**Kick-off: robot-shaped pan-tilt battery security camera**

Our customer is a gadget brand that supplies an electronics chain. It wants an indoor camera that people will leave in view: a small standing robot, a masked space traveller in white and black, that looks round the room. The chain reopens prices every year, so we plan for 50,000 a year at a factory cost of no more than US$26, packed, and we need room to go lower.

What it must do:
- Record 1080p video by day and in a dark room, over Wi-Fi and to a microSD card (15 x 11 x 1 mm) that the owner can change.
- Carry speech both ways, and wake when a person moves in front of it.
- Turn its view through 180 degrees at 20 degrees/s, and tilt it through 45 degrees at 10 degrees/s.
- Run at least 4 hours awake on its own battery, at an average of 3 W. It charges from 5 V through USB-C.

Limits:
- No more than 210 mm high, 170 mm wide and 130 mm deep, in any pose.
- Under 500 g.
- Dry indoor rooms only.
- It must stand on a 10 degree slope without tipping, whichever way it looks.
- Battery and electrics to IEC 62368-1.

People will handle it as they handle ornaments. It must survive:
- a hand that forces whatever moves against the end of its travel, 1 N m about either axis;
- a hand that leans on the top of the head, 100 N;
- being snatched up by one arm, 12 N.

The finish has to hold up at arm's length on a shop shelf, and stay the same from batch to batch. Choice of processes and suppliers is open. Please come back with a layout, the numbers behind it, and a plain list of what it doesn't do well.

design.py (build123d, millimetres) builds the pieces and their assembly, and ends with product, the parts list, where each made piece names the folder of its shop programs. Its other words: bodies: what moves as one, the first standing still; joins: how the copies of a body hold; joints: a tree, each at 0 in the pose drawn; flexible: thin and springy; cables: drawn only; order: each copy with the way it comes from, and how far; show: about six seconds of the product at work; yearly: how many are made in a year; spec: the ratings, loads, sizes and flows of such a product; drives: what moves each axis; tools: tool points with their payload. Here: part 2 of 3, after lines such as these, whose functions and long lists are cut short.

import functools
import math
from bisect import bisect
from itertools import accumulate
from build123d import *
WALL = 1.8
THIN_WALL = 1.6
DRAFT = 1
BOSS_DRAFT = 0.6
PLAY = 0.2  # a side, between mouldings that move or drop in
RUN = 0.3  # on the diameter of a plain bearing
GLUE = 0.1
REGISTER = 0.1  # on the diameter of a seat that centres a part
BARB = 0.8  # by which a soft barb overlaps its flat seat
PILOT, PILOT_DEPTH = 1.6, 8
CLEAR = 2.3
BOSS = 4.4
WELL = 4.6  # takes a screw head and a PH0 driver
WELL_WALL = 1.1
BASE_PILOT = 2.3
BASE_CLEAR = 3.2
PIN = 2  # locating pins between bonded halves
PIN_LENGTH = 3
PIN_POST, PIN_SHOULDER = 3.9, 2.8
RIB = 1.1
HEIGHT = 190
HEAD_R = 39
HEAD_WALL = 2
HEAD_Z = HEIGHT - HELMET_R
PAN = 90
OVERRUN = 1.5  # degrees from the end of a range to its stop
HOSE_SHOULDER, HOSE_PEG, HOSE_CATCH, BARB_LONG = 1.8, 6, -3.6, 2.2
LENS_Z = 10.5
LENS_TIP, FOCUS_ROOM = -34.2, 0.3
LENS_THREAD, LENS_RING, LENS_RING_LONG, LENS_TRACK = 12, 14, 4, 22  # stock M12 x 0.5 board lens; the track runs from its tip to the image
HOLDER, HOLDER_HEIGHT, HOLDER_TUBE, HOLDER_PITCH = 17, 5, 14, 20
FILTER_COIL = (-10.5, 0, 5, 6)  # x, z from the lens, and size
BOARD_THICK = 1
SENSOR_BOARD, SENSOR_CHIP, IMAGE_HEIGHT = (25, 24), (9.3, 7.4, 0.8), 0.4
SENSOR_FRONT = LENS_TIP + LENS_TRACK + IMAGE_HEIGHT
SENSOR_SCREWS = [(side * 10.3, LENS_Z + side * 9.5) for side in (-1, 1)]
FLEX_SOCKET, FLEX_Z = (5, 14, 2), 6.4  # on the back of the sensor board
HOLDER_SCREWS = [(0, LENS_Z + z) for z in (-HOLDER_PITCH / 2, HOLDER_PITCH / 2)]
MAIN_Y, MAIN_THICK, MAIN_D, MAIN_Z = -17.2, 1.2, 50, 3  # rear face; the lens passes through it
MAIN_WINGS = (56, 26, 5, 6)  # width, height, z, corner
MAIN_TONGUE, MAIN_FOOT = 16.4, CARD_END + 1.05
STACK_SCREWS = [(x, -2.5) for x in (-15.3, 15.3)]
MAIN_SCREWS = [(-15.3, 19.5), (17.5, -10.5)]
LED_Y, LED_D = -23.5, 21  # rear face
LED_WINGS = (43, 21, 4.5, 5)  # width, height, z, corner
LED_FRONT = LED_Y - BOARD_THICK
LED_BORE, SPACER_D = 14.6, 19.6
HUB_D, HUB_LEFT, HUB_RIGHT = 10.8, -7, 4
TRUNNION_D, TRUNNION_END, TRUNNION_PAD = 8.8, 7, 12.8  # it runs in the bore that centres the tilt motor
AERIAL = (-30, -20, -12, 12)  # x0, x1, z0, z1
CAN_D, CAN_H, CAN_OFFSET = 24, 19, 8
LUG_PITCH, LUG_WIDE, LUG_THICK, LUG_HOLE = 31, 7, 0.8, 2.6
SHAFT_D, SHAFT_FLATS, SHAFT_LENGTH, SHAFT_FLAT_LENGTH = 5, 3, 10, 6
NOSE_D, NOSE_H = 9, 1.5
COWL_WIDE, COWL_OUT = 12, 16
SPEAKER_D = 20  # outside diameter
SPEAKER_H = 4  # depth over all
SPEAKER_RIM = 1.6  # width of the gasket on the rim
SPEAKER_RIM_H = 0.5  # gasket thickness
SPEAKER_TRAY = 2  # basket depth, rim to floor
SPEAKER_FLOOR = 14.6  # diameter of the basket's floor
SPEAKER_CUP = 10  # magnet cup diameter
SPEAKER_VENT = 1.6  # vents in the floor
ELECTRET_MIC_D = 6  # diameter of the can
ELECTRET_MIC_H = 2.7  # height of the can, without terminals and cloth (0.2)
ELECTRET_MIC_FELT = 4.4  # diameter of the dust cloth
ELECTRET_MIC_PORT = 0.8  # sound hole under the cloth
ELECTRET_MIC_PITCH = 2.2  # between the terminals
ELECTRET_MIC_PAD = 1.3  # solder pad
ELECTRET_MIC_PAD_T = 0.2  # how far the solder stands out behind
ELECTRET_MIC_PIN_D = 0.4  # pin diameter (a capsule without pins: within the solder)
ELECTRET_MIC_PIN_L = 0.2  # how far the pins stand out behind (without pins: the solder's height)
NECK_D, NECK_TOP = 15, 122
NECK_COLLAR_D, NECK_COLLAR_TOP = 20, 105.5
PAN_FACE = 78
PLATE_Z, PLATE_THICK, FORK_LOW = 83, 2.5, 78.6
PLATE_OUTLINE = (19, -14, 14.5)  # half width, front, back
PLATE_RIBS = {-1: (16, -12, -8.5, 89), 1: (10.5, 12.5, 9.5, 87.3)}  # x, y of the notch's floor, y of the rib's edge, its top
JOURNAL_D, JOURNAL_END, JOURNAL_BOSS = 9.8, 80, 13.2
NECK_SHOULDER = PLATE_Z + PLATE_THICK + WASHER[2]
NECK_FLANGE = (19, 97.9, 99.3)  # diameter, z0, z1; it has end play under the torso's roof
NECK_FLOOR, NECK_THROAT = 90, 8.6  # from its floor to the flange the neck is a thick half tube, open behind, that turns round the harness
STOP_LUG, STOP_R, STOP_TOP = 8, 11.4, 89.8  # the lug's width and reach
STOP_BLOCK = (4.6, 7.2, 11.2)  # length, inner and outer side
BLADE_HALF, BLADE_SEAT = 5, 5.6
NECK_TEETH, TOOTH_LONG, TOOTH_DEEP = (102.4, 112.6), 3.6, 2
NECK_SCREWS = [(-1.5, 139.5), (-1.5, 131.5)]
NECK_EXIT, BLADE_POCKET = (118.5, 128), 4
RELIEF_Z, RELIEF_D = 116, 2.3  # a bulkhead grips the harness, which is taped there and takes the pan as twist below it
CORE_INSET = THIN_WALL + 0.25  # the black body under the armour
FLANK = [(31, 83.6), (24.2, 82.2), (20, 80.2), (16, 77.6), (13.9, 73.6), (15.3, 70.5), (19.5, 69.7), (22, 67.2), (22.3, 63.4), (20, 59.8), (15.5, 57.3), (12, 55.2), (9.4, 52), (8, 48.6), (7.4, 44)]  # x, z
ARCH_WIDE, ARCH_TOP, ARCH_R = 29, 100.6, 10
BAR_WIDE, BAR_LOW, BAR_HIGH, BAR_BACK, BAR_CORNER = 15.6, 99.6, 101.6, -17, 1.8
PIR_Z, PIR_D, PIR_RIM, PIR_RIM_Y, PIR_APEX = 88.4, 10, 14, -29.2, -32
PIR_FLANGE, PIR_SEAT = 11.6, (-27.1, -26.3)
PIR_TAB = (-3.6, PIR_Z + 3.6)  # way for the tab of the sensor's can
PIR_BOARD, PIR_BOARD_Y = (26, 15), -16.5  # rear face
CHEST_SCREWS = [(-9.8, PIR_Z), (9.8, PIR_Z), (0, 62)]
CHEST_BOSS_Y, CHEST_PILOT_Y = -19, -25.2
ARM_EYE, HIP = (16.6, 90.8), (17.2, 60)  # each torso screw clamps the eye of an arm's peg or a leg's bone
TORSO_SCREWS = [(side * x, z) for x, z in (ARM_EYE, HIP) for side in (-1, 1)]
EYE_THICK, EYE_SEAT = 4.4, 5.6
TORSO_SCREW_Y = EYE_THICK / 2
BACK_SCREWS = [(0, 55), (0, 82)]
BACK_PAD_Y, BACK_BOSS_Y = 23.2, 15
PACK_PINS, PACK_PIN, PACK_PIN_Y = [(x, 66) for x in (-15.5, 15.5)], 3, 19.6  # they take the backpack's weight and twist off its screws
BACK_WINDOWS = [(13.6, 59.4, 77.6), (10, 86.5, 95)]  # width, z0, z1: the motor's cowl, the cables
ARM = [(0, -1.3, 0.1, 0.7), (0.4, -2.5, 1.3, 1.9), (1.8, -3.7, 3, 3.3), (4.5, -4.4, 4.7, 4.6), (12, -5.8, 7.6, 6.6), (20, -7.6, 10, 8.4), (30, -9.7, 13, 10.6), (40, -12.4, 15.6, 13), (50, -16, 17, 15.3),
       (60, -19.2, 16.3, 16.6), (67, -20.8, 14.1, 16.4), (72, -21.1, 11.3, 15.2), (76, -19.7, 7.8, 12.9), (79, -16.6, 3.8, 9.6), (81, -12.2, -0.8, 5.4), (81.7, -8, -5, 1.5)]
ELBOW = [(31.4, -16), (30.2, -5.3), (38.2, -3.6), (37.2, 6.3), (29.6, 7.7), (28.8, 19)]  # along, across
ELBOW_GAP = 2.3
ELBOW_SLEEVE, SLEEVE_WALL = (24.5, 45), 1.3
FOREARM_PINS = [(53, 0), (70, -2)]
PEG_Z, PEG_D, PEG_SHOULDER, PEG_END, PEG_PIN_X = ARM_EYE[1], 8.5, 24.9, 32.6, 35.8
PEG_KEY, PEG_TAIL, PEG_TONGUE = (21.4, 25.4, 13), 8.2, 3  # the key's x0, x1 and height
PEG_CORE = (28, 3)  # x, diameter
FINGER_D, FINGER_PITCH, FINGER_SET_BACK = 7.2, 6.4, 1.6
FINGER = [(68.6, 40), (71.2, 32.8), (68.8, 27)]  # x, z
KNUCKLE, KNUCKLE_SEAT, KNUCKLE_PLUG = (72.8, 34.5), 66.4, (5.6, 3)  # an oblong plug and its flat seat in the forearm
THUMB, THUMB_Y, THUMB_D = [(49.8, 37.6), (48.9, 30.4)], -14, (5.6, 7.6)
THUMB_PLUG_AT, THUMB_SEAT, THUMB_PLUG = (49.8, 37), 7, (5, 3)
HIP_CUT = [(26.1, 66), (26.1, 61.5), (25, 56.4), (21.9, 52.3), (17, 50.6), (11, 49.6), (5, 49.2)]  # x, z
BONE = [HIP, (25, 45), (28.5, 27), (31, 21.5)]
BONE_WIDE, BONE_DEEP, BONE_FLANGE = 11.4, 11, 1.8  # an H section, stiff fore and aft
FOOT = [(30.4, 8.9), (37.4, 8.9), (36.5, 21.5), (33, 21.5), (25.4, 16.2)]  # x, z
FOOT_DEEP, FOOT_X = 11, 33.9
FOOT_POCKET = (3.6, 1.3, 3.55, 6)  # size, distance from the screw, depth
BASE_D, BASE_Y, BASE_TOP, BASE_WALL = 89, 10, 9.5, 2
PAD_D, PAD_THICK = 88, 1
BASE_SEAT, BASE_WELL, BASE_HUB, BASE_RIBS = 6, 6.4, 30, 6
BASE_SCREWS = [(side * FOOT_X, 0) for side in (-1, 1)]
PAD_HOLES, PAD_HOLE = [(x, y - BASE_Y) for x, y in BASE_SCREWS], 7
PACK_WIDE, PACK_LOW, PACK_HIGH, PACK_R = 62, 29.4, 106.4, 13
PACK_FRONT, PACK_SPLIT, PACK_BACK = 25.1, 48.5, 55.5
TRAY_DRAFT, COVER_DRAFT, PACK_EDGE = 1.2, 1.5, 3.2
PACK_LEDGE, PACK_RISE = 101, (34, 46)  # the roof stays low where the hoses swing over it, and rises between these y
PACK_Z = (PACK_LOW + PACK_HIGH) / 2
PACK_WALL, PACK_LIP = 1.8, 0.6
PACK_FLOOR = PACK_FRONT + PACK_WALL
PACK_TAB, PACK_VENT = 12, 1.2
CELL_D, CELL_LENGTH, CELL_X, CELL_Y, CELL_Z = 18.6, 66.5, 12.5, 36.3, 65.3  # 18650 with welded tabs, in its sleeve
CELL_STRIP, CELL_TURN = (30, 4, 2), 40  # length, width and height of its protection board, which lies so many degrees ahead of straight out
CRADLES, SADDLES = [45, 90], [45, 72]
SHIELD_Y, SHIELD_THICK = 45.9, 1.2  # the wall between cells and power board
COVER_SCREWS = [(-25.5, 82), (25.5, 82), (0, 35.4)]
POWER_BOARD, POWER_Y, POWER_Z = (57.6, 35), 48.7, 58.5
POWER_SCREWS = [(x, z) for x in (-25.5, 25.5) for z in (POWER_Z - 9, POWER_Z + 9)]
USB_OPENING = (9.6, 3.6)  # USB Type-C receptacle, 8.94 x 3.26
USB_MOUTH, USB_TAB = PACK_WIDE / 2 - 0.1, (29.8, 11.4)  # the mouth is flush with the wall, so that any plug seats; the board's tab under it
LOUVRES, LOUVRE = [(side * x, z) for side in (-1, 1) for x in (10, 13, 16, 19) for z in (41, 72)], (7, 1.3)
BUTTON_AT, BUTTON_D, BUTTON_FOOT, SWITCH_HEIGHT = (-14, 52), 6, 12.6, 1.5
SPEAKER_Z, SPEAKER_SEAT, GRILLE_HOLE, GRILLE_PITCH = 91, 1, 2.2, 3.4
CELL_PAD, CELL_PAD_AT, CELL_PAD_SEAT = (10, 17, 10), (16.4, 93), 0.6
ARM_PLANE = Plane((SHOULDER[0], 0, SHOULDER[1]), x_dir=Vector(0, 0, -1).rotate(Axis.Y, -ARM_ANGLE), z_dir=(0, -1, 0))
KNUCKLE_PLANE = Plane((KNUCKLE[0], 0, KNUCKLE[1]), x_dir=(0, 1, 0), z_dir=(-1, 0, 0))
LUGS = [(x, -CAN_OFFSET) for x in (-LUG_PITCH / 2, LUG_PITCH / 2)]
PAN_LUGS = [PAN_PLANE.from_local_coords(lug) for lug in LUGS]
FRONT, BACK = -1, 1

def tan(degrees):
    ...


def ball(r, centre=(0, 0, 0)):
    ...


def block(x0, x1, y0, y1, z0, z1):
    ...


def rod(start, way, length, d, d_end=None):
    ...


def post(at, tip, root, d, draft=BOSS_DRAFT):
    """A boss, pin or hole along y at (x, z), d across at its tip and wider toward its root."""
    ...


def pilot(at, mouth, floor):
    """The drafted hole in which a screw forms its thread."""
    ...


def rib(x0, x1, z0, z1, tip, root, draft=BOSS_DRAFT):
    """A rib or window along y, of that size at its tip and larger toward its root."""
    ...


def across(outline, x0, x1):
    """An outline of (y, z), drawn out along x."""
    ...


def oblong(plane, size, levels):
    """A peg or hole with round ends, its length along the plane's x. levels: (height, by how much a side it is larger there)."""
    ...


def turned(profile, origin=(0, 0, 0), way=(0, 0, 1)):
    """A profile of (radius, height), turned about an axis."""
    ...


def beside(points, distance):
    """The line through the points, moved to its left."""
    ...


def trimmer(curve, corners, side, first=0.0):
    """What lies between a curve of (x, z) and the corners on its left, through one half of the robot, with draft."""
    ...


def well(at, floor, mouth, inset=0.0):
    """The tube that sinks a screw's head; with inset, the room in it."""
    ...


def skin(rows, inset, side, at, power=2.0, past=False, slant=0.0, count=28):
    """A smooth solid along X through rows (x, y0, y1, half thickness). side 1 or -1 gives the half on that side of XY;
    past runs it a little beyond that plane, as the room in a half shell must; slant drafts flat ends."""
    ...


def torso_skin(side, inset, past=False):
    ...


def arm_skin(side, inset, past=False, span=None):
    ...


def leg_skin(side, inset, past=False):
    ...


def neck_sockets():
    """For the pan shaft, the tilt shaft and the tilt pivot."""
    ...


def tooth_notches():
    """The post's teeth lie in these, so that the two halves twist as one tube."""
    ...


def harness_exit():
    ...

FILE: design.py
def neck_half(side, top):
    """The tube and the flat blade above it, open toward the split. The cover ends at the flange; the post goes on down."""
    r, bore = NECK_D / 2, NECK_D / 2 - WALL
    flange, low, high = NECK_FLANGE
    foot = [(0, low - 0.2)] if side == BACK else [(0, NECK_FLOOR - 1), (r, NECK_FLOOR - 1), (r, low)]
    throat = [(0, NECK_SHOULDER), (bore, NECK_SHOULDER)] if side == BACK else [(0, NECK_SHOULDER), (NECK_THROAT / 2, NECK_SHOULDER), (NECK_THROAT / 2, high), (bore, high + 4)]
    middle, pocket = NECK_SCREWS[0][0], (HUB_RIGHT - HUB_LEFT - 4.6 if side == BACK else BLADE_POCKET) / 2
    with BuildPart() as half:
        add(turned([*foot, (flange / 2, low + 0.1), (flange / 2, high - 0.1), (r, high), (r, NECK_TOP), (0, NECK_TOP + 0.3)]))
        add(block(-20, 20, 0, -20 * side, 0, HEIGHT), mode=Mode.SUBTRACT)
        add(rib(HUB_LEFT + 0.3, HUB_RIGHT - 0.3, NECK_TOP - WALL, top, side * BLADE_HALF, 0, DRAFT))
        add(turned([*throat, (bore, NECK_TOP - WALL), (0, NECK_TOP - WALL + 0.2)]), mode=Mode.SUBTRACT)
        add(rib(middle - pocket, middle + pocket, NECK_TOP - 4, NECK_SCREWS[0][1] + 1, side * (BLADE_HALF - THIN_WALL), -side, DRAFT), mode=Mode.SUBTRACT)
        add([post(at, 0, side * (BLADE_HALF - 1), BOSS) for at in NECK_SCREWS])
        add(rib(-r, r, RELIEF_Z - RIB / 2, RELIEF_Z + RIB / 2, 0, side * r) & rod((0, 0, RELIEF_Z - 5), (0, 0, 1), 10, NECK_D - WALL))
        add(rod((0, 0, RELIEF_Z - 1), (0, 0, 1), 2, RELIEF_D), mode=Mode.SUBTRACT)
    return half.part


def make_neck_post():
    """It carries the pan journal and the tilt hub with its trunnion in one piece; the harness is laid in from behind."""
    r, journal, trunnion = NECK_D / 2, JOURNAL_D / 2, TRUNNION_D / 2
    with BuildPart() as neck:
        add(neck_half(FRONT, HEAD_Z))
        add(turned([(0, JOURNAL_END - 0.2), (journal - 0.4, JOURNAL_END), (journal, JOURNAL_END + 0.4), (journal, NECK_SHOULDER - 0.02), (r, NECK_SHOULDER + 0.1), (r, NECK_FLOOR - 0.1), (0, NECK_FLOOR + 0.1)]))
        add(turned([(0, HUB_LEFT - 0.1), (HUB_D / 2, HUB_LEFT + 0.1), (HUB_D / 2, HUB_RIGHT - 0.05), (trunnion, HUB_RIGHT), (trunnion, TRUNNION_END - 0.4), (trunnion - 0.4, TRUNNION_END), (0, TRUNNION_END + 0.1)], (0, 0, HEAD_Z), (1, 0, 0)))
        add(rib(-STOP_LUG / 2, STOP_LUG / 2, NECK_SHOULDER + 0.3, STOP_TOP - 0.1, -STOP_R, -journal) & rod((0, 0, PAN_FACE), (0, 0, 1), 20, 2 * STOP_R - 0.1))
        core = rod((0, 0, RELIEF_Z), (0, 0, 1), NECK_TOP - RELIEF_Z - 0.5, NECK_D - WALL)
        middle = NECK_SCREWS[0][0]
        add([rib(middle + side * BLADE_POCKET / 2, middle + side * (BLADE_POCKET / 2 + 3.2), RELIEF_Z, NECK_TOP - 1, 0, -r) & core for side in (-1, 1)])  # the blade's sides go on down to the bulkhead
        tube = rod((0, 0, NECK_FLOOR), (0, 0, 1), 30, NECK_D)
        add([rib(side * (NECK_D / 2 - WALL + GLUE), side * NECK_D, z - TOOTH_LONG / 2, z + TOOTH_LONG / 2, TOOTH_DEEP, 0, DRAFT) & tube for z in NECK_TEETH for side in (-1, 1)])
        add([post(at, -10, 10, PILOT, 0) for at in NECK_SCREWS] + neck_sockets(), mode=Mode.SUBTRACT)
    return neck.part


def make_neck_cover():
    with BuildPart() as cover:
        add(neck_half(BACK, HEAD_Z - HUB_D / 2 - 0.4))
        add([post(at, BLADE_SEAT, BLADE_HALF - 1, BOSS) for at in NECK_SCREWS])
        add([post(at, -10, 10, CLEAR, 0) for at in NECK_SCREWS] + [harness_exit(), *tooth_notches()], mode=Mode.SUBTRACT)
    return cover.part


def make_pan_plate():
    half, front, back = PLATE_OUTLINE
    length, inner, outer = STOP_BLOCK
    top = PLATE_Z + PLATE_THICK
    with BuildPart() as plate:
        with BuildSketch(Plane.XY.offset(PLATE_Z)):
            with Locations((0, (front + back) / 2)):
                RectangleRounded(2 * half, back - front, 1)
            with Locations((0, front)):
                Rectangle(22, 4, mode=Mode.SUBTRACT)  # room for the PIR sensor's legs
            for side, (x, floor, *_) in PLATE_RIBS.items():
                with Locations((-x, floor + side * 2), (x, floor + side * 2)):
                    Rectangle(RIB + 0.4, 4, mode=Mode.SUBTRACT)
        extrude(amount=PLATE_THICK)
        add([rod((at.X, at.Y, PAN_FACE), (0, 0, 1), PLATE_Z - PAN_FACE, BOSS + 0.2, BOSS + 0.4) for at in PAN_LUGS])
        add(rod((0, 0, PAN_FACE), (0, 0, 1), PLATE_Z - PAN_FACE, JOURNAL_BOSS, JOURNAL_BOSS + 0.2))
        with BuildSketch(Plane.XY.offset(top)):
            for side in (-1, 1):
                with Locations(Rot(0, 0, side * (PAN + OVERRUN)) * Pos(side * (STOP_LUG + length) / 2, -(inner + outer) / 2)):
                    Rectangle(length, outer - inner)
        extrude(amount=STOP_TOP - top, taper=BOSS_DRAFT)
        bore, nose, step = (JOURNAL_D + RUN) / 2, (NOSE_D + REGISTER) / 2, PAN_FACE + NOSE_H + 0.1  # the bearing, and under it the seat that centres the motor
        add(turned([(0, PAN_FACE), (nose + 0.3, PAN_FACE), (nose, PAN_FACE + 0.3), (nose, step), (bore - 0.05, step), (bore, top - 0.4), (bore + 0.4, top), (0, top)]), mode=Mode.SUBTRACT)
        add([rod(at, (0, 0, 1), 6.2, PILOT + 0.06, PILOT - 0.06) for at in PAN_LUGS], mode=Mode.SUBTRACT)
    return plate.part


# ---------------------------------------------------------------- Torso

def neck_hole():
    return rod((0, 0, 95), (0, 0, 1), 15, NECK_D + RUN)


def back_windows():
    return [rib(-wide / 2, wide / 2, low, high, 17, 30) for wide, low, high in BACK_WINDOWS]


def pack_pin_holes():
    return [post(at, PACK_PIN_Y - 1, 30, PACK_PIN + REGISTER) for at in PACK_PINS]


def bar(wide, low, high, tip, root):
    """The bar at the top of the chest, along y, with round lower corners."""
    body = rib(-wide / 2, wide / 2, low, high + 3, tip, root)
    corners = [e for e in body.edges() if e.center().Z < low + 0.5 and abs(e.center().X) > 1]
    return body.fillet(BAR_CORNER, corners) & rib(-wide, wide, low - 1, high, tip, root)


def bone_slot(a, b, wide):
    return SlotCenterPoint(((a[0] + b[0]) / 2, (a[1] + b[1]) / 2), a, wide)


def limb_notches():
    """The ways of the arms' keys and the legs' bones through the torso's wall."""
    with BuildPart() as notches:
        with BuildSketch(Plane.XZ):
            bone_slot(BONE[0], BONE[1], BONE_WIDE + 2 * GLUE)
        extrude(amount=BONE_DEEP / 2 + GLUE, both=True, taper=BOSS_DRAFT)
        with BuildSketch(Plane.XZ):
            with Locations((PEG_KEY[0] + 8, PEG_Z)):
                Rectangle(20, PEG_KEY[2] + 2 * GLUE)
        extrude(amount=EYE_THICK / 2 + GLUE, both=True)
        mirror(about=Plane.YZ)
    return notches.part.solids()


def make_torso_half(side):
    inside = torso_skin(side, CORE_INSET + WALL / 2, True)
    x, floor, edge, top = PLATE_RIBS[side]
    with BuildPart() as half:
        add(torso_skin(side, CORE_INSET))
        add(torso_skin(side, CORE_INSET + WALL, True), mode=Mode.SUBTRACT)
        for hand in (-1, 1):  # ribs that trap the pan plate
            fork = rib(hand * (x - RIB / 2), hand * (x + RIB / 2), FORK_LOW, top, edge, side * 30)
            add((fork - rib(-30, 30, PLATE_Z - 0.05, PLATE_Z + PLATE_THICK + 0.05, floor + side * GLUE, 0, 1)) & inside)
        add([neck_hole(), *limb_notches()], mode=Mode.SUBTRACT)
        if side == FRONT:
            spigot = TORSO_SCREW_Y - PLAY  # shorter than the eye, so that the screw clamps that
            for at in TORSO_SCREWS:
                add([post(at, -TORSO_SCREW_Y, -30, EYE_SEAT) & inside, post(at, spigot, -TORSO_SCREW_Y, BOSS - 0.1)])
            add([rib(x - RIB / 2, x + RIB / 2, *sorted((z, 45 if z == HIP[1] else 105)), -(BONE_DEEP if z == HIP[1] else EYE_THICK) / 2 - 0.4, -30) & inside for x, z in TORSO_SCREWS])  # they tie the bosses to floor and roof
            add(bar(BAR_WIDE - 0.6, BAR_LOW + 0.2, BAR_HIGH - 0.4, -26, -9) & (torso_skin(side, 0.1, True) - inside))  # locates the chest plate
            add([post(at, PIR_BOARD_Y - (BOARD_THICK if at[0] else 0), -30, BOSS + 2.6) & inside for at in CHEST_SCREWS] + [post((0, PIR_Z), PIR_SEAT[1], -24.5, PIR_FLANGE, 0)])
            add([pilot(at, spigot, spigot - PILOT_DEPTH) for at in TORSO_SCREWS], mode=Mode.SUBTRACT)
            add([post(at, CHEST_BOSS_Y, -30, BOSS + 0.3) for at in CHEST_SCREWS] + [post(at, -15, -30, CLEAR, 0) for at in CHEST_SCREWS], mode=Mode.SUBTRACT)
            add([post((0, PIR_Z), -20, -30, PIR_D - 0.2, 0), post(PIR_TAB, -20, -30, 2.4, 0)], mode=Mode.SUBTRACT)
        else:
            add([well(at, TORSO_SCREW_Y, 30) & inside for at in TORSO_SCREWS])
            add([post(at, BACK_BOSS_Y, BACK_PAD_Y, BOSS + 0.4) for at in BACK_SCREWS])
            add([well(at, TORSO_SCREW_Y, 30, WELL_WALL) for at in TORSO_SCREWS] + [post(at, 0, 5, CLEAR, 0) for at in TORSO_SCREWS], mode=Mode.SUBTRACT)
            add([post(at, BACK_BOSS_Y, 30, PILOT - 0.1) for at in BACK_SCREWS] + back_windows() + pack_pin_holes(), mode=Mode.SUBTRACT)
    return half.part


def make_torso_front():
    return make_torso_half(FRONT)


def make_torso_rear():
    return make_torso_half(BACK)


def arm_holes():
    with BuildPart() as holes:
        with BuildSketch(Plane.YZ.offset(15)):
            with Locations((0, ARCH_TOP - 20)):
                RectangleRounded(ARCH_WIDE, 40, ARCH_R)
        extrude(amount=40)
        mirror(about=Plane.YZ)
    return holes.part


def bar_channel():
    return bar(BAR_WIDE, BAR_LOW, BAR_HIGH - 0.15, -28, -6)


def make_armour(side):
    flank = trimmer(FLANK, [(36, FLANK[-1][1]), (36, FLANK[0][1])], side, -0.55)
    top = NECK_COLLAR_TOP
    with BuildPart() as plate:
        add(torso_skin(side, 0))
        add(turned([(0, 102.6), (NECK_COLLAR_D / 2, 102.6), (NECK_COLLAR_D / 2, top - 0.8), (NECK_COLLAR_D / 2 - 0.7, top - 0.1), (0, top + 0.3)]) & block(-20, 20, 0, side * 20, 90, 110))
        if side == FRONT:
            add(turned([(0, -26), (PIR_RIM / 2 + 2, -26), (PIR_RIM / 2, PIR_RIM_Y + 0.9), (PIR_RIM / 2 - 0.8, PIR_RIM_Y), (0, PIR_RIM_Y)], (0, 0, PIR_Z), (0, 1, 0)))
        add(torso_skin(side, THIN_WALL, True), mode=Mode.SUBTRACT)
        add([flank, flank.mirror(Plane.YZ)], mode=Mode.SUBTRACT)
        add([arm_holes(), neck_hole()], mode=Mode.SUBTRACT)
        if side == FRONT:
            add([bar_channel(), rib(-BAR_WIDE / 2 + 0.1, BAR_WIDE / 2 - 0.1, BAR_HIGH - 0.5, 106, BAR_BACK, -30, DRAFT)], mode=Mode.SUBTRACT)
            add([post(at, CHEST_BOSS_Y, -30, BOSS) & torso_skin(side, THIN_WALL / 2, True) for at in CHEST_SCREWS])
            add([pilot(at, CHEST_BOSS_Y, CHEST_PILOT_Y) for at in CHEST_SCREWS], mode=Mode.SUBTRACT)
            add([post((0, PIR_Z), -20, -35, PIR_D + PLAY, 0), post((0, PIR_Z), PIR_SEAT[0], -20, PIR_FLANGE + 0.3, 0)], mode=Mode.SUBTRACT)
        else:
            add([post(at, BACK_PAD_Y, 20, BOSS + 1.2, 0) for at in BACK_SCREWS], mode=Mode.SUBTRACT)
            add([post(at, PACK_FRONT, BACK_PAD_Y, BOSS + 0.6, 0) for at in BACK_SCREWS])
            add([post(at, PACK_FRONT, 20, PACK_PIN + 2.6) - torso_skin(side, THIN_WALL / 2, True) for at in PACK_PINS])  # the backpack bears on these against rocking
            add([post(at, 15, 30, CLEAR, 0) for at in BACK_SCREWS] + back_windows() + pack_pin_holes(), mode=Mode.SUBTRACT)
    return plate.part


def make_chest_plate():
    return make_armour(FRONT)


def make_back_plate():
    return make_armour(BACK)


# ---------------------------------------------------------------- Backpack

def pack_section(y, inset):
    """The tray's outline at y, with its draft, under the roof that rises toward the back."""
    less, (start, end) = (PACK_SPLIT - y) * tan(TRAY_DRAFT), PACK_RISE
    drop, t = PACK_HIGH - (PACK_SPLIT - PACK_FRONT) * tan(TRAY_DRAFT) - PACK_LEDGE, min(max((y - start) / (end - start), 0), 1)
    slope = drop * math.pi / 2 * math.sin(math.pi * t) / (end - start)
    low, high = PACK_LOW + less + inset, PACK_HIGH - less - drop * (1 + math.cos(math.pi * t)) / 2 - inset * math.hypot(1, slope)
    with BuildSketch(Plane.XZ.offset(-y)) as section:
        with Locations((0, (low + high) / 2)):
            RectangleRounded(PACK_WIDE - 2 * (less + inset), high - low, PACK_R - less - inset)
    return section.sketch.face()


@functools.cache
def tray_body(inset):
    front, count = PACK_FRONT + inset, 15
    with BuildPart() as body:
        loft([pack_section(front + (PACK_SPLIT - front) * k / (count - 1), inset) for k in range(count)])
        fillet(body.faces().sort_by(Axis.Y)[0].edges(), PACK_EDGE - inset)
    return body.part


def cover_body(inset):
    with BuildPart() as body:
        extrude(pack_section(PACK_SPLIT, inset), PACK_BACK - PACK_SPLIT - inset, dir=(0, 1, 0), taper=COVER_DRAFT)
        fillet(body.faces().sort_by(Axis.Y)[-1].edges(), PACK_EDGE - inset)
    return body.part


def pack_lip(inset, height):
    with BuildPart() as lip:
        with BuildSketch(Plane.XZ.offset(-PACK_SPLIT)):
            with Locations((0, PACK_Z)):
                RectangleRounded(PACK_WIDE - 2 * inset, PACK_HIGH - PACK_LOW - 2 * inset, PACK_R - inset)
        extrude(amount=-height)
    return lip.part


def pack_vents():
    return [rib(side * PACK_TAB / 2, side * (PACK_TAB / 2 + PACK_VENT), PACK_LOW - 2, PACK_LOW + 3.6, PACK_FRONT + 3.5, PACK_FRONT - 1, DRAFT) for side in (-1, 1)]


def cell_seat(side):
    return rod((side * CELL_X, CELL_Y, 0), (0, 0, 1), 120, CELL_D + GLUE)


def make_cell_shield():
    """It holds the cells in their cradles, and keeps the power board off them across an air gap."""
    with BuildPart() as shield:
        with BuildSketch(Plane.XZ.offset(-SHIELD_Y)):
            with Locations((0, POWER_Z)):
                RectangleRounded(*POWER_BOARD, 3)
        extrude(amount=-SHIELD_THICK)
        add([post(at, POWER_Y, SHIELD_Y + SHIELD_THICK, BOSS) for at in POWER_SCREWS])
        add([rib(side * (CELL_X - 9), side * (CELL_X + 9), z - RIB / 2, z + RIB / 2, CELL_Y + 4.5, SHIELD_Y) - cell_seat(side) for side in (-1, 1) for z in SADDLES])
        add([post(at, 40, 50, CLEAR, 0) for at in POWER_SCREWS], mode=Mode.SUBTRACT)
    return shield.part


def make_backpack():
    with BuildPart() as tray:
        add([tray_body(0), pack_lip(PACK_WALL - PACK_LIP, 1)])
        add(across([(PACK_FRONT + 2, PACK_LOW + 2), (PACK_FRONT + 2, PACK_LOW + 0.2), (PACK_SPLIT, PACK_LOW - 0.3), (PACK_SPLIT, PACK_LOW + 1)], -7, 7) & rib(-PACK_TAB / 2 + 0.3, PACK_TAB / 2 - 0.3, 20, 40, PACK_FRONT, PACK_SPLIT))
        add([tray_body(PACK_WALL), pack_lip(PACK_WALL, 2)], mode=Mode.SUBTRACT)
        inside = tray_body(PACK_WALL / 2)
        for (x, z), top in [(at, PACK_SPLIT) for at in COVER_SCREWS] + [(at, SHIELD_Y) for at in POWER_SCREWS]:
            tie = rib(x, math.copysign(35, x), z - RIB / 2, z + RIB / 2, top - 1, PACK_FRONT) if x else rib(-RIB / 2, RIB / 2, 25, z, top - 1, PACK_FRONT)
            add([post((x, z), top, PACK_FLOOR - 0.5, BOSS - 0.2), tie & inside])
            add(pilot((x, z), top, top - PILOT_DEPTH), mode=Mode.SUBTRACT)
        for side in (-1, 1):
            add([(rib(side * (CELL_X - 9.4), side * (CELL_X + 9.4), z - RIB / 2, z + RIB / 2, CELL_Y - 4, PACK_FRONT) & inside) - cell_seat(side) for z in CRADLES])
        add([turned([(0, PACK_PIN_Y), (PACK_PIN / 2 - 0.4, PACK_PIN_Y), (PACK_PIN / 2, PACK_PIN_Y + 0.4), (PACK_PIN / 2 + 0.06, PACK_FRONT + 0.5), (0, PACK_FRONT + 0.5)], (x, 0, z), (0, 1, 0)) for x, z in PACK_PINS])
        add(block(-35, -25, PACK_SPLIT, PACK_BACK, POWER_Z - USB_TAB[1] / 2 - 0.4, POWER_Z + USB_TAB[1] / 2 + 0.4), mode=Mode.SUBTRACT)  # the lip gives way to the board's tab
        add([post(at, 20, 30, CLEAR, 0) for at in BACK_SCREWS] + pack_vents(), mode=Mode.SUBTRACT)
        add([block(-4.5, 4.5, 20, CELL_Y, low + 1, low + 8) for wide, low, high in BACK_WINDOWS], mode=Mode.SUBTRACT)  # ways for the plugs
    return tray.part


def usb_opening():
    wide, high = USB_OPENING
    with BuildPart() as opening:
        with BuildSketch(Plane.YZ.offset(-26)):
            with Locations((POWER_Y + BOARD_THICK + high - 5, POWER_Z)):
                RectangleRounded(10, wide, 1.2)
        extrude(amount=-30)
    return opening.part


def make_backpack_cover():
    floor, speaker = PACK_BACK - PACK_WALL, (0, SPEAKER_Z)
    with BuildPart() as cover:
        add(cover_body(0))
        add([cover_body(PACK_WALL), pack_lip(PACK_WALL - PACK_LIP - GLUE, 1 + PLAY)], mode=Mode.SUBTRACT)
        add([well(at, PACK_SPLIT, PACK_BACK) & cover_body(PACK_WALL / 2) for at in COVER_SCREWS])
        for x, z in COVER_SCREWS:  # a web joins each well to the wall beside it
            span = (x, math.copysign(PACK_WIDE, x), z - WELL / 2, z + WELL / 2) if x else (-WELL / 2, WELL / 2, PACK_LOW, z)
            add(rib(*span, PACK_SPLIT + 1 + 2 * PLAY, PACK_BACK) & cover_body(PACK_WALL / 2))
        r = SPEAKER_D / 2
        add(turned([(r - 1.6, floor + 0.5), (r - 1.6, floor - SPEAKER_SEAT), (r + GLUE, floor - SPEAKER_SEAT), (r + GLUE, floor - 2.6), (r + 1.2, floor - 2.6), (r + 1.2, floor + 0.5)], (0, 0, SPEAKER_Z), (0, 1, 0)))
        add([well(at, PACK_SPLIT, PACK_BACK + 1, WELL_WALL) for at in COVER_SCREWS] + [post(at, 40, PACK_BACK, CLEAR, 0) for at in COVER_SCREWS], mode=Mode.SUBTRACT)
        with BuildSketch(Plane.XZ.offset(-PACK_BACK)):
            with Locations(speaker):
                Circle(GRILLE_HOLE / 2)
                for ring in (1, 2):
                    with PolarLocations(ring * GRILLE_PITCH, 6 * ring):
                        Circle(GRILLE_HOLE / 2)
            with Locations(BUTTON_AT):
                Circle(BUTTON_D / 2 + PLAY)
            with Locations(*LOUVRES):  # air rises past the power board
                SlotOverall(*LOUVRE, rotation=90)
        extrude(amount=PACK_WALL, mode=Mode.SUBTRACT)
        (x, z), (wide, high, _) = CELL_PAD_AT, CELL_PAD
        add([rib(side * (x + k * (wide - RIB) / 2 - RIB / 2), side * (x + k * (wide - RIB) / 2 + RIB / 2), z - high / 2, z + high / 2, floor - CELL_PAD_SEAT, floor + 0.2) for side in (-1, 1) for k in (-1, -1 / 3, 1 / 3, 1)])
        add(usb_opening(), mode=Mode.SUBTRACT)
    return cover.part


def make_button():
    """A silicone key on a springy skirt; its foot stands on the power board and its rim bears on the cover."""
    r, foot, top = BUTTON_D / 2, BUTTON_FOOT / 2, PACK_BACK - POWER_Y - BOARD_THICK
    with BuildPart() as button:
        add(turned([(0, SWITCH_HEIGHT + 0.3), (1.5, SWITCH_HEIGHT + 0.3), (1.6, 2.8), (r + 0.3, 2.8), (foot - 1.3, 1.9), (foot - 1.2, 0), (foot, 0), (foot - 0.1, top - PACK_WALL + 0.3), (foot - 1.1, top - PACK_WALL + 0.3),
                    (foot - 1.2, 2.7), (r, 3.7), (r - 0.1, top + 0.1), (r - 0.6, top + 0.6), (0, top + 0.6)]))
    return button.part


def make_cell_pad():
    with BuildPart() as pad:
        with BuildSketch():
            RectangleRounded(*CELL_PAD[:2], 1)
        extrude(amount=CELL_PAD[2])
    return pad.part


# ---------------------------------------------------------------- Arms (the +x one; the other is the same turned about z)

def on_arm(along, out):
    at = ARM_PLANE.from_local_coords((along, out))
    return at.X, at.Z


def elbow_cut(side, upper):
    """What is trimmed off the upper arm, or off the forearm, along the stepped elbow line."""
    way, wires = 1 if upper else -1, []
    for y in (-side, 20 * side):
        line = beside(ELBOW, way * (ELBOW_GAP / 2 - 0.15 + y * side * tan(DRAFT)))
        far = 100 if upper else -20
        outline = Wire.make_polygon([*line, (far, 30), (far, -40)])
        outline = outline.fillet_2d(0.9, [v for v in outline.vertices() if -12 < v.Y < 12])
        wires.append(Pos(0, y, 0) * (ARM_PLANE * outline))
    return Solid.make_loft(wires, ruled=True)


def pinned(side, spots, inside, gap=0.0):
    """Posts of a bonded half, and their holes: the front ones carry pins; the back ones take them."""
    if side == FRONT:
        return [part for at in spots for part in (post(at, -gap, -25, PIN_SHOULDER) & inside, post(at, gap + PIN_LENGTH, -gap, PIN - 0.15))], []
    return [post(at, gap, 25, PIN_POST) & inside for at in spots], [post(at, gap + PIN_LENGTH + 0.6, -5, PIN + 0.05, 0) for at in spots]


def make_upper_arm(side):
    with BuildPart() as arm:
        add(arm_skin(side, 0))
        add([arm_skin(side, THIN_WALL, True)], mode=Mode.SUBTRACT)
        add(elbow_cut(side, True), mode=Mode.SUBTRACT)
        add(rod((20, 0, PEG_Z), (1, 0, 0), PEG_END + PLAY - 20, PEG_D + GLUE), mode=Mode.SUBTRACT)
        posts, sockets = pinned(side, [(PEG_PIN_X, PEG_Z)], arm_skin(side, THIN_WALL / 2, True), PEG_TONGUE / 2 + 0.05)
        add(posts)
        if sockets:
            add(sockets, mode=Mode.SUBTRACT)
    return arm.part


def make_upper_arm_a():
    return make_upper_arm(FRONT)


def make_upper_arm_b():
    return make_upper_arm(BACK)


def thumb_plane(side):
    """Its z points into the forearm."""
    return Plane((THUMB_PLUG_AT[0], -side * THUMB_Y, THUMB_PLUG_AT[1]), x_dir=(0, 0, 1), z_dir=(0, -side, 0))


def thumb_hole(side):
    return oblong(thumb_plane(side), THUMB_PLUG, [(-4, 0.1), (abs(THUMB_Y) - THUMB_SEAT + 0.5, -0.05)])


def knuckle_hole():
    return oblong(KNUCKLE_PLANE, KNUCKLE_PLUG, [(-20, -0.05), (KNUCKLE[0] - KNUCKLE_SEAT + 0.5, -0.05)])


def make_forearm(side, thumb):
    inside = arm_skin(side, THIN_WALL / 2, True)
    with BuildPart() as arm:
        add(arm_skin(side, 0))
        add(arm_skin(side, THIN_WALL, True), mode=Mode.SUBTRACT)
        add(elbow_cut(side, False), mode=Mode.SUBTRACT)
        posts, sockets = pinned(side, [on_arm(*at) for at in FOREARM_PINS], inside)
        add(posts)
        half = KNUCKLE_PLUG[1] / 2 + BARB + 0.3
        add(rib(KNUCKLE_SEAT + 0.1, 80, KNUCKLE[1] - half, KNUCKLE[1] + half, 0, side * 12) & inside)
        add([knuckle_hole(), *sockets], mode=Mode.SUBTRACT)
        if thumb:
            add(oblong(thumb_plane(side), THUMB_PLUG, [(-4, RIB + 0.15), (abs(THUMB_Y) - THUMB_SEAT, RIB)]) & inside)
            add(thumb_hole(side), mode=Mode.SUBTRACT)
    return arm.part


def make_left_forearm_front():
    return make_forearm(FRONT, True)


def make_left_forearm_back():
    return make_forearm(BACK, False)


def make_right_forearm_front():
    return make_forearm(BACK, True)


def make_right_forearm_back():
    return make_forearm(FRONT, False)


def sleeve_body(inset):
    return skin(ARM, inset, 0, Plane.XY, count=40) if inset < 2 else skin(ARM[4:10], inset, 0, Plane.XY, count=14)


def make_elbow_sleeve():
    """Along X. It couples upper arm and forearm, and shows in the gap between them."""
    with BuildPart() as sleeve:
        add(sleeve_body(THIN_WALL + GLUE))
        add(block(*ELBOW_SLEEVE, -30, 30, -30, 30), mode=Mode.INTERSECT)
        add(sleeve_body(THIN_WALL + GLUE + SLEEVE_WALL), mode=Mode.SUBTRACT)
    return sleeve.part


def make_shoulder_peg():
    """Its eye is clamped by a torso screw, its key lies in the torso's wall, and the arm is bonded round the rest."""
    x0, x1, high = PEG_KEY
    with BuildPart() as peg:
        with BuildSketch(Plane.XZ):
            with BuildLine():
                (x, z), tail = ARM_EYE, PEG_TAIL / 2
                Polyline((x, z - tail), (x0, z - tail), (x0, z - high / 2), (x1, z - high / 2), (x1, z + high / 2), (x0, z + high / 2), (x0, z + tail), (x, z + tail))
                ThreePointArc((x, z + tail), (x - tail, z), (x, z - tail))
            make_face()
        extrude(amount=EYE_THICK / 2, both=True, taper=DRAFT)
        add(turned([(0, PEG_SHOULDER - 0.1), (PEG_D / 2, PEG_SHOULDER + 0.05), (PEG_D / 2, PEG_END - 2.4), (PEG_D / 2 - 1.6, PEG_END), (0, PEG_END + 0.1)], (0, 0, PEG_Z), (1, 0, 0)))
        with BuildSketch(Plane.XZ):
            SlotCenterPoint((PEG_PIN_X - 3, PEG_Z), (PEG_PIN_X, PEG_Z), PIN + 2.6)
        extrude(amount=PEG_TONGUE / 2, both=True)
        add([eye_hole(ARM_EYE), peg_core(), post((PEG_PIN_X, PEG_Z), -5, 5, PIN + GLUE, 0)], mode=Mode.SUBTRACT)
    return peg.part


def peg_core():
    """Cores the peg out from its underside."""
    return rod((PEG_CORE[0], 0, PEG_Z + 1.5), (0, 0, -1), 30, PEG_CORE[1], PEG_CORE[1] + 60 * tan(DRAFT))


def eye_hole(at):
    return post(at, -5, 5, BOSS + PLAY, 0)


def finger_line(k):
    return [Vector(x - abs(k) * FINGER_SET_BACK, k * FINGER_PITCH, z) for x, z in FINGER]


def finger(k):
    line, r = Edge.make_three_point_arc(*finger_line(k)), FINGER_D / 2
    return Solid.sweep(Face(Wire.make_circle(r, Plane(line @ 0, x_dir=(0, 1, 0), z_dir=line % 0))), line).fuse(*(Solid.make_sphere(r, Plane(line @ t, x_dir=(0, 1, 0), z_dir=(line % t) * (2 * t - 1)), angle1=0) for t in (0, 1)))

def plug(plane, size, length):
    """A soft peg, oblong so that it can't turn, whose barb catches at that length."""
    return oblong(plane, size, [(0, 0), (length, 0)]) + oblong(plane, size, [(length, BARB), (length + 0.4, BARB), (length + BARB_LONG, -0.5)])


def make_fingers():
    with BuildPart() as fingers:
        add([finger(k) for k in (-1, 0, 1)])
        add(arm_skin(0, -0.05), mode=Mode.SUBTRACT)
        add(plug(KNUCKLE_PLANE, KNUCKLE_PLUG, KNUCKLE[0] - KNUCKLE_SEAT))
    return fingers.part


def make_thumb(side):
    top, tip = (Vector(x, -side * THUMB_Y, z) for x, z in THUMB)
    (a, b), length = (d / 2 for d in THUMB_D), (tip - top).length
    lean = math.degrees(math.asin((b - a) / length))
    with BuildPart() as thumb:
        with BuildSketch(Plane(top, x_dir=(tip - top).normalized(), z_dir=(0, 1, 0))):
            with BuildLine():
                root, end = CenterArc((0, 0), a, 90 + lean, 90 - lean), CenterArc((length, 0), b, 0, 90 + lean)
                Line(root @ 0, end @ 1)
                Line(root @ 1, end @ 0)
            make_face()
        revolve(axis=Axis(top, tip - top))
        add(arm_skin(0, -0.05), mode=Mode.SUBTRACT)
        add(plug(thumb_plane(side), THUMB_PLUG, abs(THUMB_Y) - THUMB_SEAT))
    return thumb.part


def make_left_thumb():
    return make_thumb(FRONT)


def make_right_thumb():
    return make_thumb(BACK)


# ---------------------------------------------------------------- Legs and base

def foot_body(more=0.0):
    halves = [Solid.make_loft([Wire.make_polygon([(x, y, z) for x, z in beside([FOOT[-1], *FOOT, FOOT[0]], less - more)[1:-1]]) for y, less in ((0, 0), (side * (FOOT_DEEP / 2 - 0.8), 0.07), (side * (FOOT_DEEP / 2 + more), 0.7))], ruled=True) for side in (-1, 1)]
    return halves[0] + halves[1]


def foot_pilot():
    """The hole for the base's screw, and the pockets that core the foot out ahead of it and behind it."""
    (long, wide, y, deep), sole = FOOT_POCKET, FOOT[0][1]
    pockets = [oblong(Plane((FOOT_X, side * y, sole)), (long, wide), [(-1, 0.05), (deep, -0.05)]) for side in (-1, 1)]
    return [rod((FOOT_X, 0, sole + 10), (0, 0, -1), 40, BASE_PILOT - 0.1, BASE_PILOT - 0.1 + 80 * tan(BOSS_DRAFT)), *pockets]


def bone_bar(wide, half, taper, start=0.0):
    """The bone's outline, from so far to that far on both sides of its middle."""
    with BuildPart() as body:
        for a, b in zip(BONE, BONE[1:]):
            add([oblong(Plane(((a[0] + b[0]) / 2, 0, (a[1] + b[1]) / 2), x_dir=(b[0] - a[0], 0, b[1] - a[1]), z_dir=(0, side, 0)), (math.dist(a, b) + wide, wide), [(start, 0), (half, -(half - start) * tan(taper))]) for side in (-1, 1)])
    return body.part


def bone_way():
    return bone_bar(BONE_WIDE + 2 * GLUE, BONE_DEEP / 2 + GLUE, BOSS_DRAFT)


def make_leg_bone():
    """The foot, and the H-shaped bar that runs from it through the leg to a screw boss in the torso."""
    web = EYE_THICK / 2
    with BuildPart() as bone:
        add(bone_bar(BONE_WIDE, BONE_DEEP / 2, BOSS_DRAFT))
        add(foot_body())
        add(bone_bar(BONE_WIDE - 2 * BONE_FLANGE, BONE_DEEP, -BOSS_DRAFT, web), mode=Mode.SUBTRACT)
        add([rib(0, 30, HIP[1] - 1.5, 70, side * web, side * BONE_DEEP) for side in (-1, 1)], mode=Mode.SUBTRACT)  # the flanges end below the pan motor
        add([eye_hole(HIP), *foot_pilot()] + [post(at, -5, 5, PIN + GLUE, 0) for at in BONE[1:3]], mode=Mode.SUBTRACT)
    return bone.part


def make_leg_half(side):
    with BuildPart() as leg:
        add(leg_skin(side, 0))
        add(leg_skin(side, THIN_WALL, True), mode=Mode.SUBTRACT)
        add(trimmer(HIP_CUT[::-1], [(5, 70)], side, -0.05), mode=Mode.SUBTRACT)
        add([foot_body(GLUE), bone_way()], mode=Mode.SUBTRACT)
        posts, sockets = pinned(side, BONE[1:3], leg_skin(side, THIN_WALL / 2, True), EYE_THICK / 2 + 0.05)
        add(posts)
        if sockets:
            add(sockets, mode=Mode.SUBTRACT)
    return leg.part


def make_leg_a():
    return make_leg_half(FRONT)


def make_leg_b():
    return make_leg_half(BACK)


def make_base():
    r, under, sole = BASE_D / 2, BASE_TOP - BASE_WALL, FOOT[0][1]
    with BuildPart() as base:
        add(turned([(0, BASE_TOP), (r - 0.15, BASE_TOP), (r, PAD_THICK), (r - BASE_WALL, PAD_THICK), (r - BASE_WALL - 0.15, under), (0, under)], (0, BASE_Y, 0)))
        fillet(base.edges().filter_by(GeomType.CIRCLE).group_by(Axis.Z)[-1], 0.6)
        hub = BASE_HUB / 2
        add(turned([(hub - RIB / 2, PAD_THICK), (hub + RIB / 2, PAD_THICK), (hub + RIB / 2 + 0.1, under), (hub - RIB / 2 - 0.1, under)], (0, BASE_Y, 0)))
        section = Face(Wire.make_polygon([(-RIB / 2, 0, PAD_THICK), (RIB / 2, 0, PAD_THICK), (RIB / 2 + 0.1, 0, under), (-RIB / 2 - 0.1, 0, under)]))
        spoke = Pos(0, hub, 0) * Solid.extrude(section, (0, r - 1 - hub, 0))
        add([Pos(0, BASE_Y, 0) * spoke.rotate(Axis.Z, 360 * k / BASE_RIBS) for k in range(BASE_RIBS)])
        reach = FOOT_X / tan(360 / BASE_RIBS)  # a rib runs from spoke to spoke under each foot
        add([Pos(x, BASE_Y - reach, 0) * Solid.extrude(section, (0, 2 * reach, 0)) for x, y in BASE_SCREWS])
        add([rod((x, y, PAD_THICK), (0, 0, 1), under - PAD_THICK, BASE_WELL + 2 * RIB, BASE_WELL + 2 * RIB + 0.2) for x, y in BASE_SCREWS])
        add([rod((x, y, PAD_THICK), (0, 0, 1), BASE_SEAT - PAD_THICK, BASE_WELL, BASE_WELL - 0.2) for x, y in BASE_SCREWS], mode=Mode.SUBTRACT)
        seat = block(FOOT[0][0] - 0.6, FOOT[1][0] + GLUE, -FOOT_DEEP / 2 - GLUE, FOOT_DEEP / 2 + GLUE, sole, BASE_TOP)
        add([seat, seat.mirror(Plane.YZ)] + [rod((x, y, 0), (0, 0, 1), 12, BASE_CLEAR) for x, y in BASE_SCREWS], mode=Mode.SUBTRACT)
    return base.part


def make_base_pad():
    with BuildPart() as pad:
        with BuildSketch():
            Circle(PAD_D / 2)
            with Locations(*PAD_HOLES):  # the driver reaches the base's screws
                Circle(PAD_HOLE / 2, mode=Mode.SUBTRACT)
        extrude(amount=PAD_THICK)
    return pad.part


# ---------------------------------------------------------------- Boards, bare, their top side toward +z

def make_main_board():
    wide, high, z, corner = MAIN_WINGS
    with BuildPart() as board:
        with BuildSketch():
            with Locations((0, MAIN_Z)):
                Circle(MAIN_D / 2)
            with Locations((0, MAIN_FOOT / 2)):
                Rectangle(MAIN_TONGUE, -MAIN_FOOT)
            fillet(vertices().filter_by(lambda v: abs(abs(v.X) - MAIN_TONGUE / 2) < 0.01), 1)
            with Locations((0, z)):
                RectangleRounded(wide, high, corner)
            with Locations((0, LENS_Z)):
                Circle(LED_BORE / 2, mode=Mode.SUBTRACT)
            with Locations(*STACK_SCREWS, *MAIN_SCREWS):
                Circle(CLEAR / 2, mode=Mode.SUBTRACT)
        extrude(amount=MAIN_THICK)
    return board.part


def make_led_board():
    wide, high, z, corner = LED_WINGS
    with BuildPart() as board:
        with BuildSketch():
            with Locations((0, z)):
                RectangleRounded(wide, high, corner)
            with Locations((0, LENS_Z)):
                Circle(LED_D / 2)
                Circle(LED_BORE / 2, mode=Mode.SUBTRACT)
            with Locations(*STACK_SCREWS):
                Circle(CLEAR / 2, mode=Mode.SUBTRACT)
        extrude(amount=BOARD_THICK)
    return board.part


def make_pir_board():
    with BuildPart() as board:
        with BuildSketch():
            with Locations((0, PIR_Z)):
                RectangleRounded(*PIR_BOARD, 3)
            with Locations(*CHEST_SCREWS[:2]):
                Circle(CLEAR / 2, mode=Mode.SUBTRACT)
        extrude(amount=BOARD_THICK)
    return board.part


def make_power_board():
    with BuildPart() as board:
        with BuildSketch():
            with Locations((0, POWER_Z)):
                RectangleRounded(*POWER_BOARD, 2)
            with Locations((USB_TAB[0] / 2, POWER_Z)):
                RectangleRounded(*USB_TAB, 0.4)
            fillet(vertices().filter_by(lambda v: abs(v.X - POWER_BOARD[0] / 2) < 0.01 and abs(v.Y - POWER_Z) < USB_TAB[1]), 0.5)
            with Locations(*POWER_SCREWS):
                Circle(CLEAR / 2, mode=Mode.SUBTRACT)
        extrude(amount=BOARD_THICK)
    return board.part


# ---------------------------------------------------------------- Bought parts

def make_screw(d, length):
    head, high = 1.9 * d, 0.83 * d
    with BuildPart() as screw:
        add(turned([(0, -length), (0.1 * d, -length), (d / 2, 0.8 * d - length), (d / 2, 0), (head / 2, 0), (head / 2, 0.58 * high), (0.65 * d, high), (0, high)]))
        with BuildSketch(Plane.XY.offset(high)):
            Rectangle(d, 0.22 * d)
            Rectangle(0.22 * d, d)
        extrude(amount=-high / 2, mode=Mode.SUBTRACT)
    return screw.part


def make_motor():
    """The lugs' face on z = 0, the shaft along +z, the can toward -y."""
    with BuildPart() as motor:
        with Locations((0, -CAN_OFFSET, 0)):
            Cylinder(CAN_D / 2, CAN_H, align=(Align.CENTER, Align.CENTER, Align.MAX))
        fillet(motor.edges().group_by(Axis.Z)[0], 0.8)
        with BuildSketch():
            with Locations((0, -CAN_OFFSET)):
                SlotCenterToCenter(LUG_PITCH, LUG_WIDE)
            with Locations(*LUGS):
                Circle(LUG_HOLE / 2, mode=Mode.SUBTRACT)
        extrude(amount=-LUG_THICK)
        Cylinder(NOSE_D / 2, NOSE_H, align=(Align.CENTER, Align.CENTER, Align.MIN))
        add(block(-COWL_WIDE / 2, COWL_WIDE / 2, -CAN_OFFSET, -CAN_OFFSET - COWL_OUT, 2 - CAN_H, -1.5))
        Cylinder(SHAFT_D / 2 + 0.05, 12, mode=Mode.SUBTRACT)
    return motor.part


def make_motor_shaft():
    with BuildPart() as shaft:
        add(rod((0, 0, -5.9), (0, 0, 1), SHAFT_LENGTH + 5.9, SHAFT_D))
        add([block(-5, 5, side * SHAFT_FLATS / 2, side * 5, SHAFT_LENGTH - SHAFT_FLAT_LENGTH, SHAFT_LENGTH) for side in (-1, 1)], mode=Mode.SUBTRACT)
    return shaft.part


def make_lens_holder():
    """Its foot on z = 0; hollow over the sensor."""
    with BuildPart() as holder:
        with BuildSketch():
            RectangleRounded(HOLDER, HOLDER, 1)
            SlotCenterToCenter(HOLDER_PITCH, BOSS, rotation=90)
            with Locations(FILTER_COIL[:2]):
                Rectangle(*FILTER_COIL[2:])
        extrude(amount=HOLDER_HEIGHT)
        add(rod((0, 0, 0), (0, 0, 1), SENSOR_FRONT - LED_FRONT, HOLDER_TUBE))
        add([block(-7.3, 7.3, -7.3, 7.3, 0, 3), rod((0, 0, 0), (0, 0, 1), 20, LENS_THREAD)] + [rod((0, z - LENS_Z, 0), (0, 0, 1), HOLDER_HEIGHT, PILOT) for x, z in HOLDER_SCREWS], mode=Mode.SUBTRACT)
    return holder.part


def make_sensor_module():
    """Its back on z = 0: the sensor in front, the socket of the flat cable behind."""
    with BuildPart() as module:
        with BuildSketch():
            with Locations((0, LENS_Z)):
                RectangleRounded(*SENSOR_BOARD, 1)
            with Locations(*SENSOR_SCREWS, *HOLDER_SCREWS):
                Circle(CLEAR / 2, mode=Mode.SUBTRACT)
        extrude(amount=BOARD_THICK)
        with Locations((0, LENS_Z, BOARD_THICK)):
            Box(*SENSOR_CHIP, align=(Align.CENTER, Align.CENTER, Align.MIN))
        with Locations((FLEX_SOCKET[0], FLEX_Z, 0)):
            Box(*FLEX_SOCKET, align=(Align.CENTER, Align.CENTER, Align.MAX))
    return module.part


def make_lens():
    r, ring, tip = LENS_THREAD / 2, LENS_RING / 2, SENSOR_FRONT - LENS_TIP
    with BuildPart() as lens:
        add(turned([(0, 4.5), (r, 4.5), (r, tip - LENS_RING_LONG), (ring, tip - LENS_RING_LONG), (ring, tip - 0.5), (ring - 0.5, tip), (4.6, tip), (3, tip - 0.7), (0, tip - 0.7)]))
        add(Solid.make_sphere(7.5, Plane((0, 0, tip - 7.6))) & block(-3, 3, -3, 3, tip - 0.7, tip))
    return lens.part


def make_disc(d, thick, bore=0):
    with BuildPart() as disc:
        with BuildSketch():
            Circle(d / 2)
            if bore:
                Circle(bore / 2, mode=Mode.SUBTRACT)
        extrude(amount=thick)
    return disc.part


def make_pir_dome():
    r, high = PIR_D / 2, PIR_SEAT[1] - PIR_APEX
    with BuildPart() as dome:
        add([rod((0, 0, 0), (0, 0, 1), PIR_SEAT[1] - PIR_SEAT[0], PIR_FLANGE), rod((0, 0, 0), (0, 0, 1), high - 3, PIR_D)])
        add(Solid.make_sphere((r * r + 9) / 6, Plane((0, 0, high - (r * r + 9) / 6))) & block(-6, 6, -6, 6, high - 3, high))
        add(turned([(0, 0), (r - 0.6, 0), (r - 0.6, high - 3.2), (2.6, high - 1.4), (0, high - 0.7)]), mode=Mode.SUBTRACT)
    return dome.part


def make_speaker_basket():
    a, b, g = SPEAKER_D / 2 - SPEAKER_RIM - 0.8, SPEAKER_FLOOR / 2, -SPEAKER_RIM_H
    with BuildPart() as basket:
        with BuildSketch(Plane.XZ):  # 0.5 mm sheet, pressed to a tray with a flat rim
            with BuildLine():
                Polyline((0, -SPEAKER_TRAY), (b, -SPEAKER_TRAY), (a, g), (SPEAKER_D / 2, g), (SPEAKER_D / 2, g - 0.5), (a + 0.5, g - 0.5), (b + 0.4, -SPEAKER_TRAY - 0.5), (0, -SPEAKER_TRAY - 0.5), close=True)
            make_face()
        revolve(axis=Axis.Z)
        with PolarLocations((SPEAKER_CUP + SPEAKER_FLOOR) / 4, 6):
            Cylinder(SPEAKER_VENT / 2, 100, mode=Mode.SUBTRACT)
        with Locations((0, 0, -SPEAKER_H)):
            Cylinder(SPEAKER_CUP / 2, SPEAKER_H - SPEAKER_TRAY, align=(Align.CENTER, Align.CENTER, Align.MIN))  # the magnet in its cup
        fillet(basket.edges().group_by(Axis.Z)[0], 0.5)
    return basket.part


def make_speaker_cone():
    a, g, c = SPEAKER_D / 2 - SPEAKER_RIM, -SPEAKER_RIM_H, SPEAKER_CUP * 0.36
    roll, low = 0.07 * SPEAKER_D, -SPEAKER_TRAY + 0.6
    with BuildPart() as cone:
        with BuildSketch(Plane.XZ):  # rim, roll, cone and dome: one curve drawn twice, 0.25 mm apart
            with BuildLine():
                for up in (0, 0.25):
                    Line((a - 0.02, g + up), (a - 0.8, g + up))
                    ThreePointArc((a - 0.8, g + up), (a - 0.8 - roll / 2, g + up + 0.1 * roll), (a - 0.8 - roll, g + up))
                    Line((a - 0.8 - roll, g + up), (c, low + up))
                    ThreePointArc((c, low + up), (c / 2, low + up + 0.19 * c), (0, low + up + 0.25 * c))
                Line((a - 0.02, g), (a - 0.02, g + 0.25))
                Line((0, low + 0.25 * c), (0, low + 0.25 * c + 0.25))
            make_face()
        revolve(axis=Axis.Z)
    return cone.part


def make_speaker_gasket():
    with BuildPart() as gasket:
        Cylinder(SPEAKER_D / 2, SPEAKER_RIM_H, align=(Align.CENTER, Align.CENTER, Align.MAX))
        Cylinder(SPEAKER_D / 2 - SPEAKER_RIM, SPEAKER_RIM_H, align=(Align.CENTER, Align.CENTER, Align.MAX), mode=Mode.SUBTRACT)
    return gasket.part


def make_speaker_terminals():
    wide = (SPEAKER_FLOOR - SPEAKER_CUP) / 2 - 0.6
    with BuildPart() as terminals:
        with Locations((0, -(SPEAKER_FLOOR + SPEAKER_CUP) / 4, -SPEAKER_TRAY - 0.5)):
            Box(SPEAKER_CUP * 0.38, wide, 0.6, align=(Align.CENTER, Align.CENTER, Align.MAX))
        with Locations((-SPEAKER_CUP * 0.1, -(SPEAKER_FLOOR + SPEAKER_CUP) / 4, -SPEAKER_TRAY - 1.1), (SPEAKER_CUP * 0.1, -(SPEAKER_FLOOR + SPEAKER_CUP) / 4, -SPEAKER_TRAY - 1.1)):
            Cylinder(min(wide, SPEAKER_CUP * 0.2) * 0.4, 0.2, align=(Align.CENTER, Align.CENTER, Align.MAX))  # solder
    return terminals.part


def make_electret_mic_can():
    with BuildPart() as can:
        Cylinder(ELECTRET_MIC_D / 2, ELECTRET_MIC_H, align=(Align.CENTER, Align.CENTER, Align.MIN))
        fillet(can.edges().group_by(Axis.Z)[-1], 0.25)
        fillet(can.edges().group_by(Axis.Z)[0], 0.15)  # the edge is rolled over the board
        Cylinder(ELECTRET_MIC_D / 2 - 0.6, 0.2, align=(Align.CENTER, Align.CENTER, Align.MIN), mode=Mode.SUBTRACT)
        with Locations((0, 0, 0.2)):
            Cylinder(ELECTRET_MIC_D / 2 - 0.2, ELECTRET_MIC_H - 0.4, align=(Align.CENTER, Align.CENTER, Align.MIN), mode=Mode.SUBTRACT)
        with Locations((0, 0, ELECTRET_MIC_H)):
            Cylinder(ELECTRET_MIC_PORT / 2, 1, mode=Mode.SUBTRACT)
    return can.part


def make_electret_mic_cloth():
    with BuildPart() as cloth:
        with Locations((0, 0, ELECTRET_MIC_H)):
            Cylinder(ELECTRET_MIC_FELT / 2, 0.2, align=(Align.CENTER, Align.CENTER, Align.MIN))
    return cloth.part


def make_electret_mic_board():
    with BuildPart() as board:
        with Locations((0, 0, 0.2)):
            Cylinder(ELECTRET_MIC_D / 2 - 0.2, 0.4, align=(Align.CENTER, Align.CENTER, Align.MIN))
    return board.part


def make_electret_mic_terminals():
    with BuildPart() as terminals:
        with Locations((-ELECTRET_MIC_PITCH / 2, 0, 0.2), (ELECTRET_MIC_PITCH / 2, 0, 0.2)):
            Cylinder(ELECTRET_MIC_PAD / 2, ELECTRET_MIC_PAD_T + 0.2, align=(Align.CENTER, Align.CENTER, Align.MAX))
            Cylinder(ELECTRET_MIC_PIN_D / 2, ELECTRET_MIC_PIN_L + 0.2, align=(Align.CENTER, Align.CENTER, Align.MAX))
        with Locations((ELECTRET_MIC_PITCH / 2, 0, 0.2)):  # the track that joins ground to the can
            Box(ELECTRET_MIC_D / 2 - 0.6 - ELECTRET_MIC_PITCH / 2, ELECTRET_MIC_PAD / 2, 0.05, align=(Align.MIN, Align.CENTER, Align.MAX))
    return terminals.part


def make_cell():
    """The protection board lies along its side, under the sleeve; the lead leaves the board's upper end."""
    length, wide, high = CELL_STRIP
    with BuildPart() as cell:
        Cylinder(CELL_D / 2, CELL_LENGTH)
        fillet(cell.edges().filter_by(GeomType.CIRCLE), 0.8)
        Box(CELL_D / 2 + high, wide, length, align=(Align.MIN, Align.CENTER, Align.CENTER))
    return cell.part


def make_aerial():
    x0, x1, z0, z1 = AERIAL
    with BuildPart() as aerial:
        add(ball(HEAD_R - HEAD_WALL - 0.03) - ball(HEAD_R - HEAD_WALL - 0.4))
        add(block(x0, x1, 0, 40, z0, z1), mode=Mode.INTERSECT)
    return aerial.part


def seat(origin, way, x_dir=None):
    return Plane(origin, x_dir=x_dir, z_dir=way).location


def facing(at, y, side):
    """The place of a part at (x, z) whose z points to the front or the back."""
    return seat((at[0], y, at[1]), (0, side, 0), (-side, 0, 0))
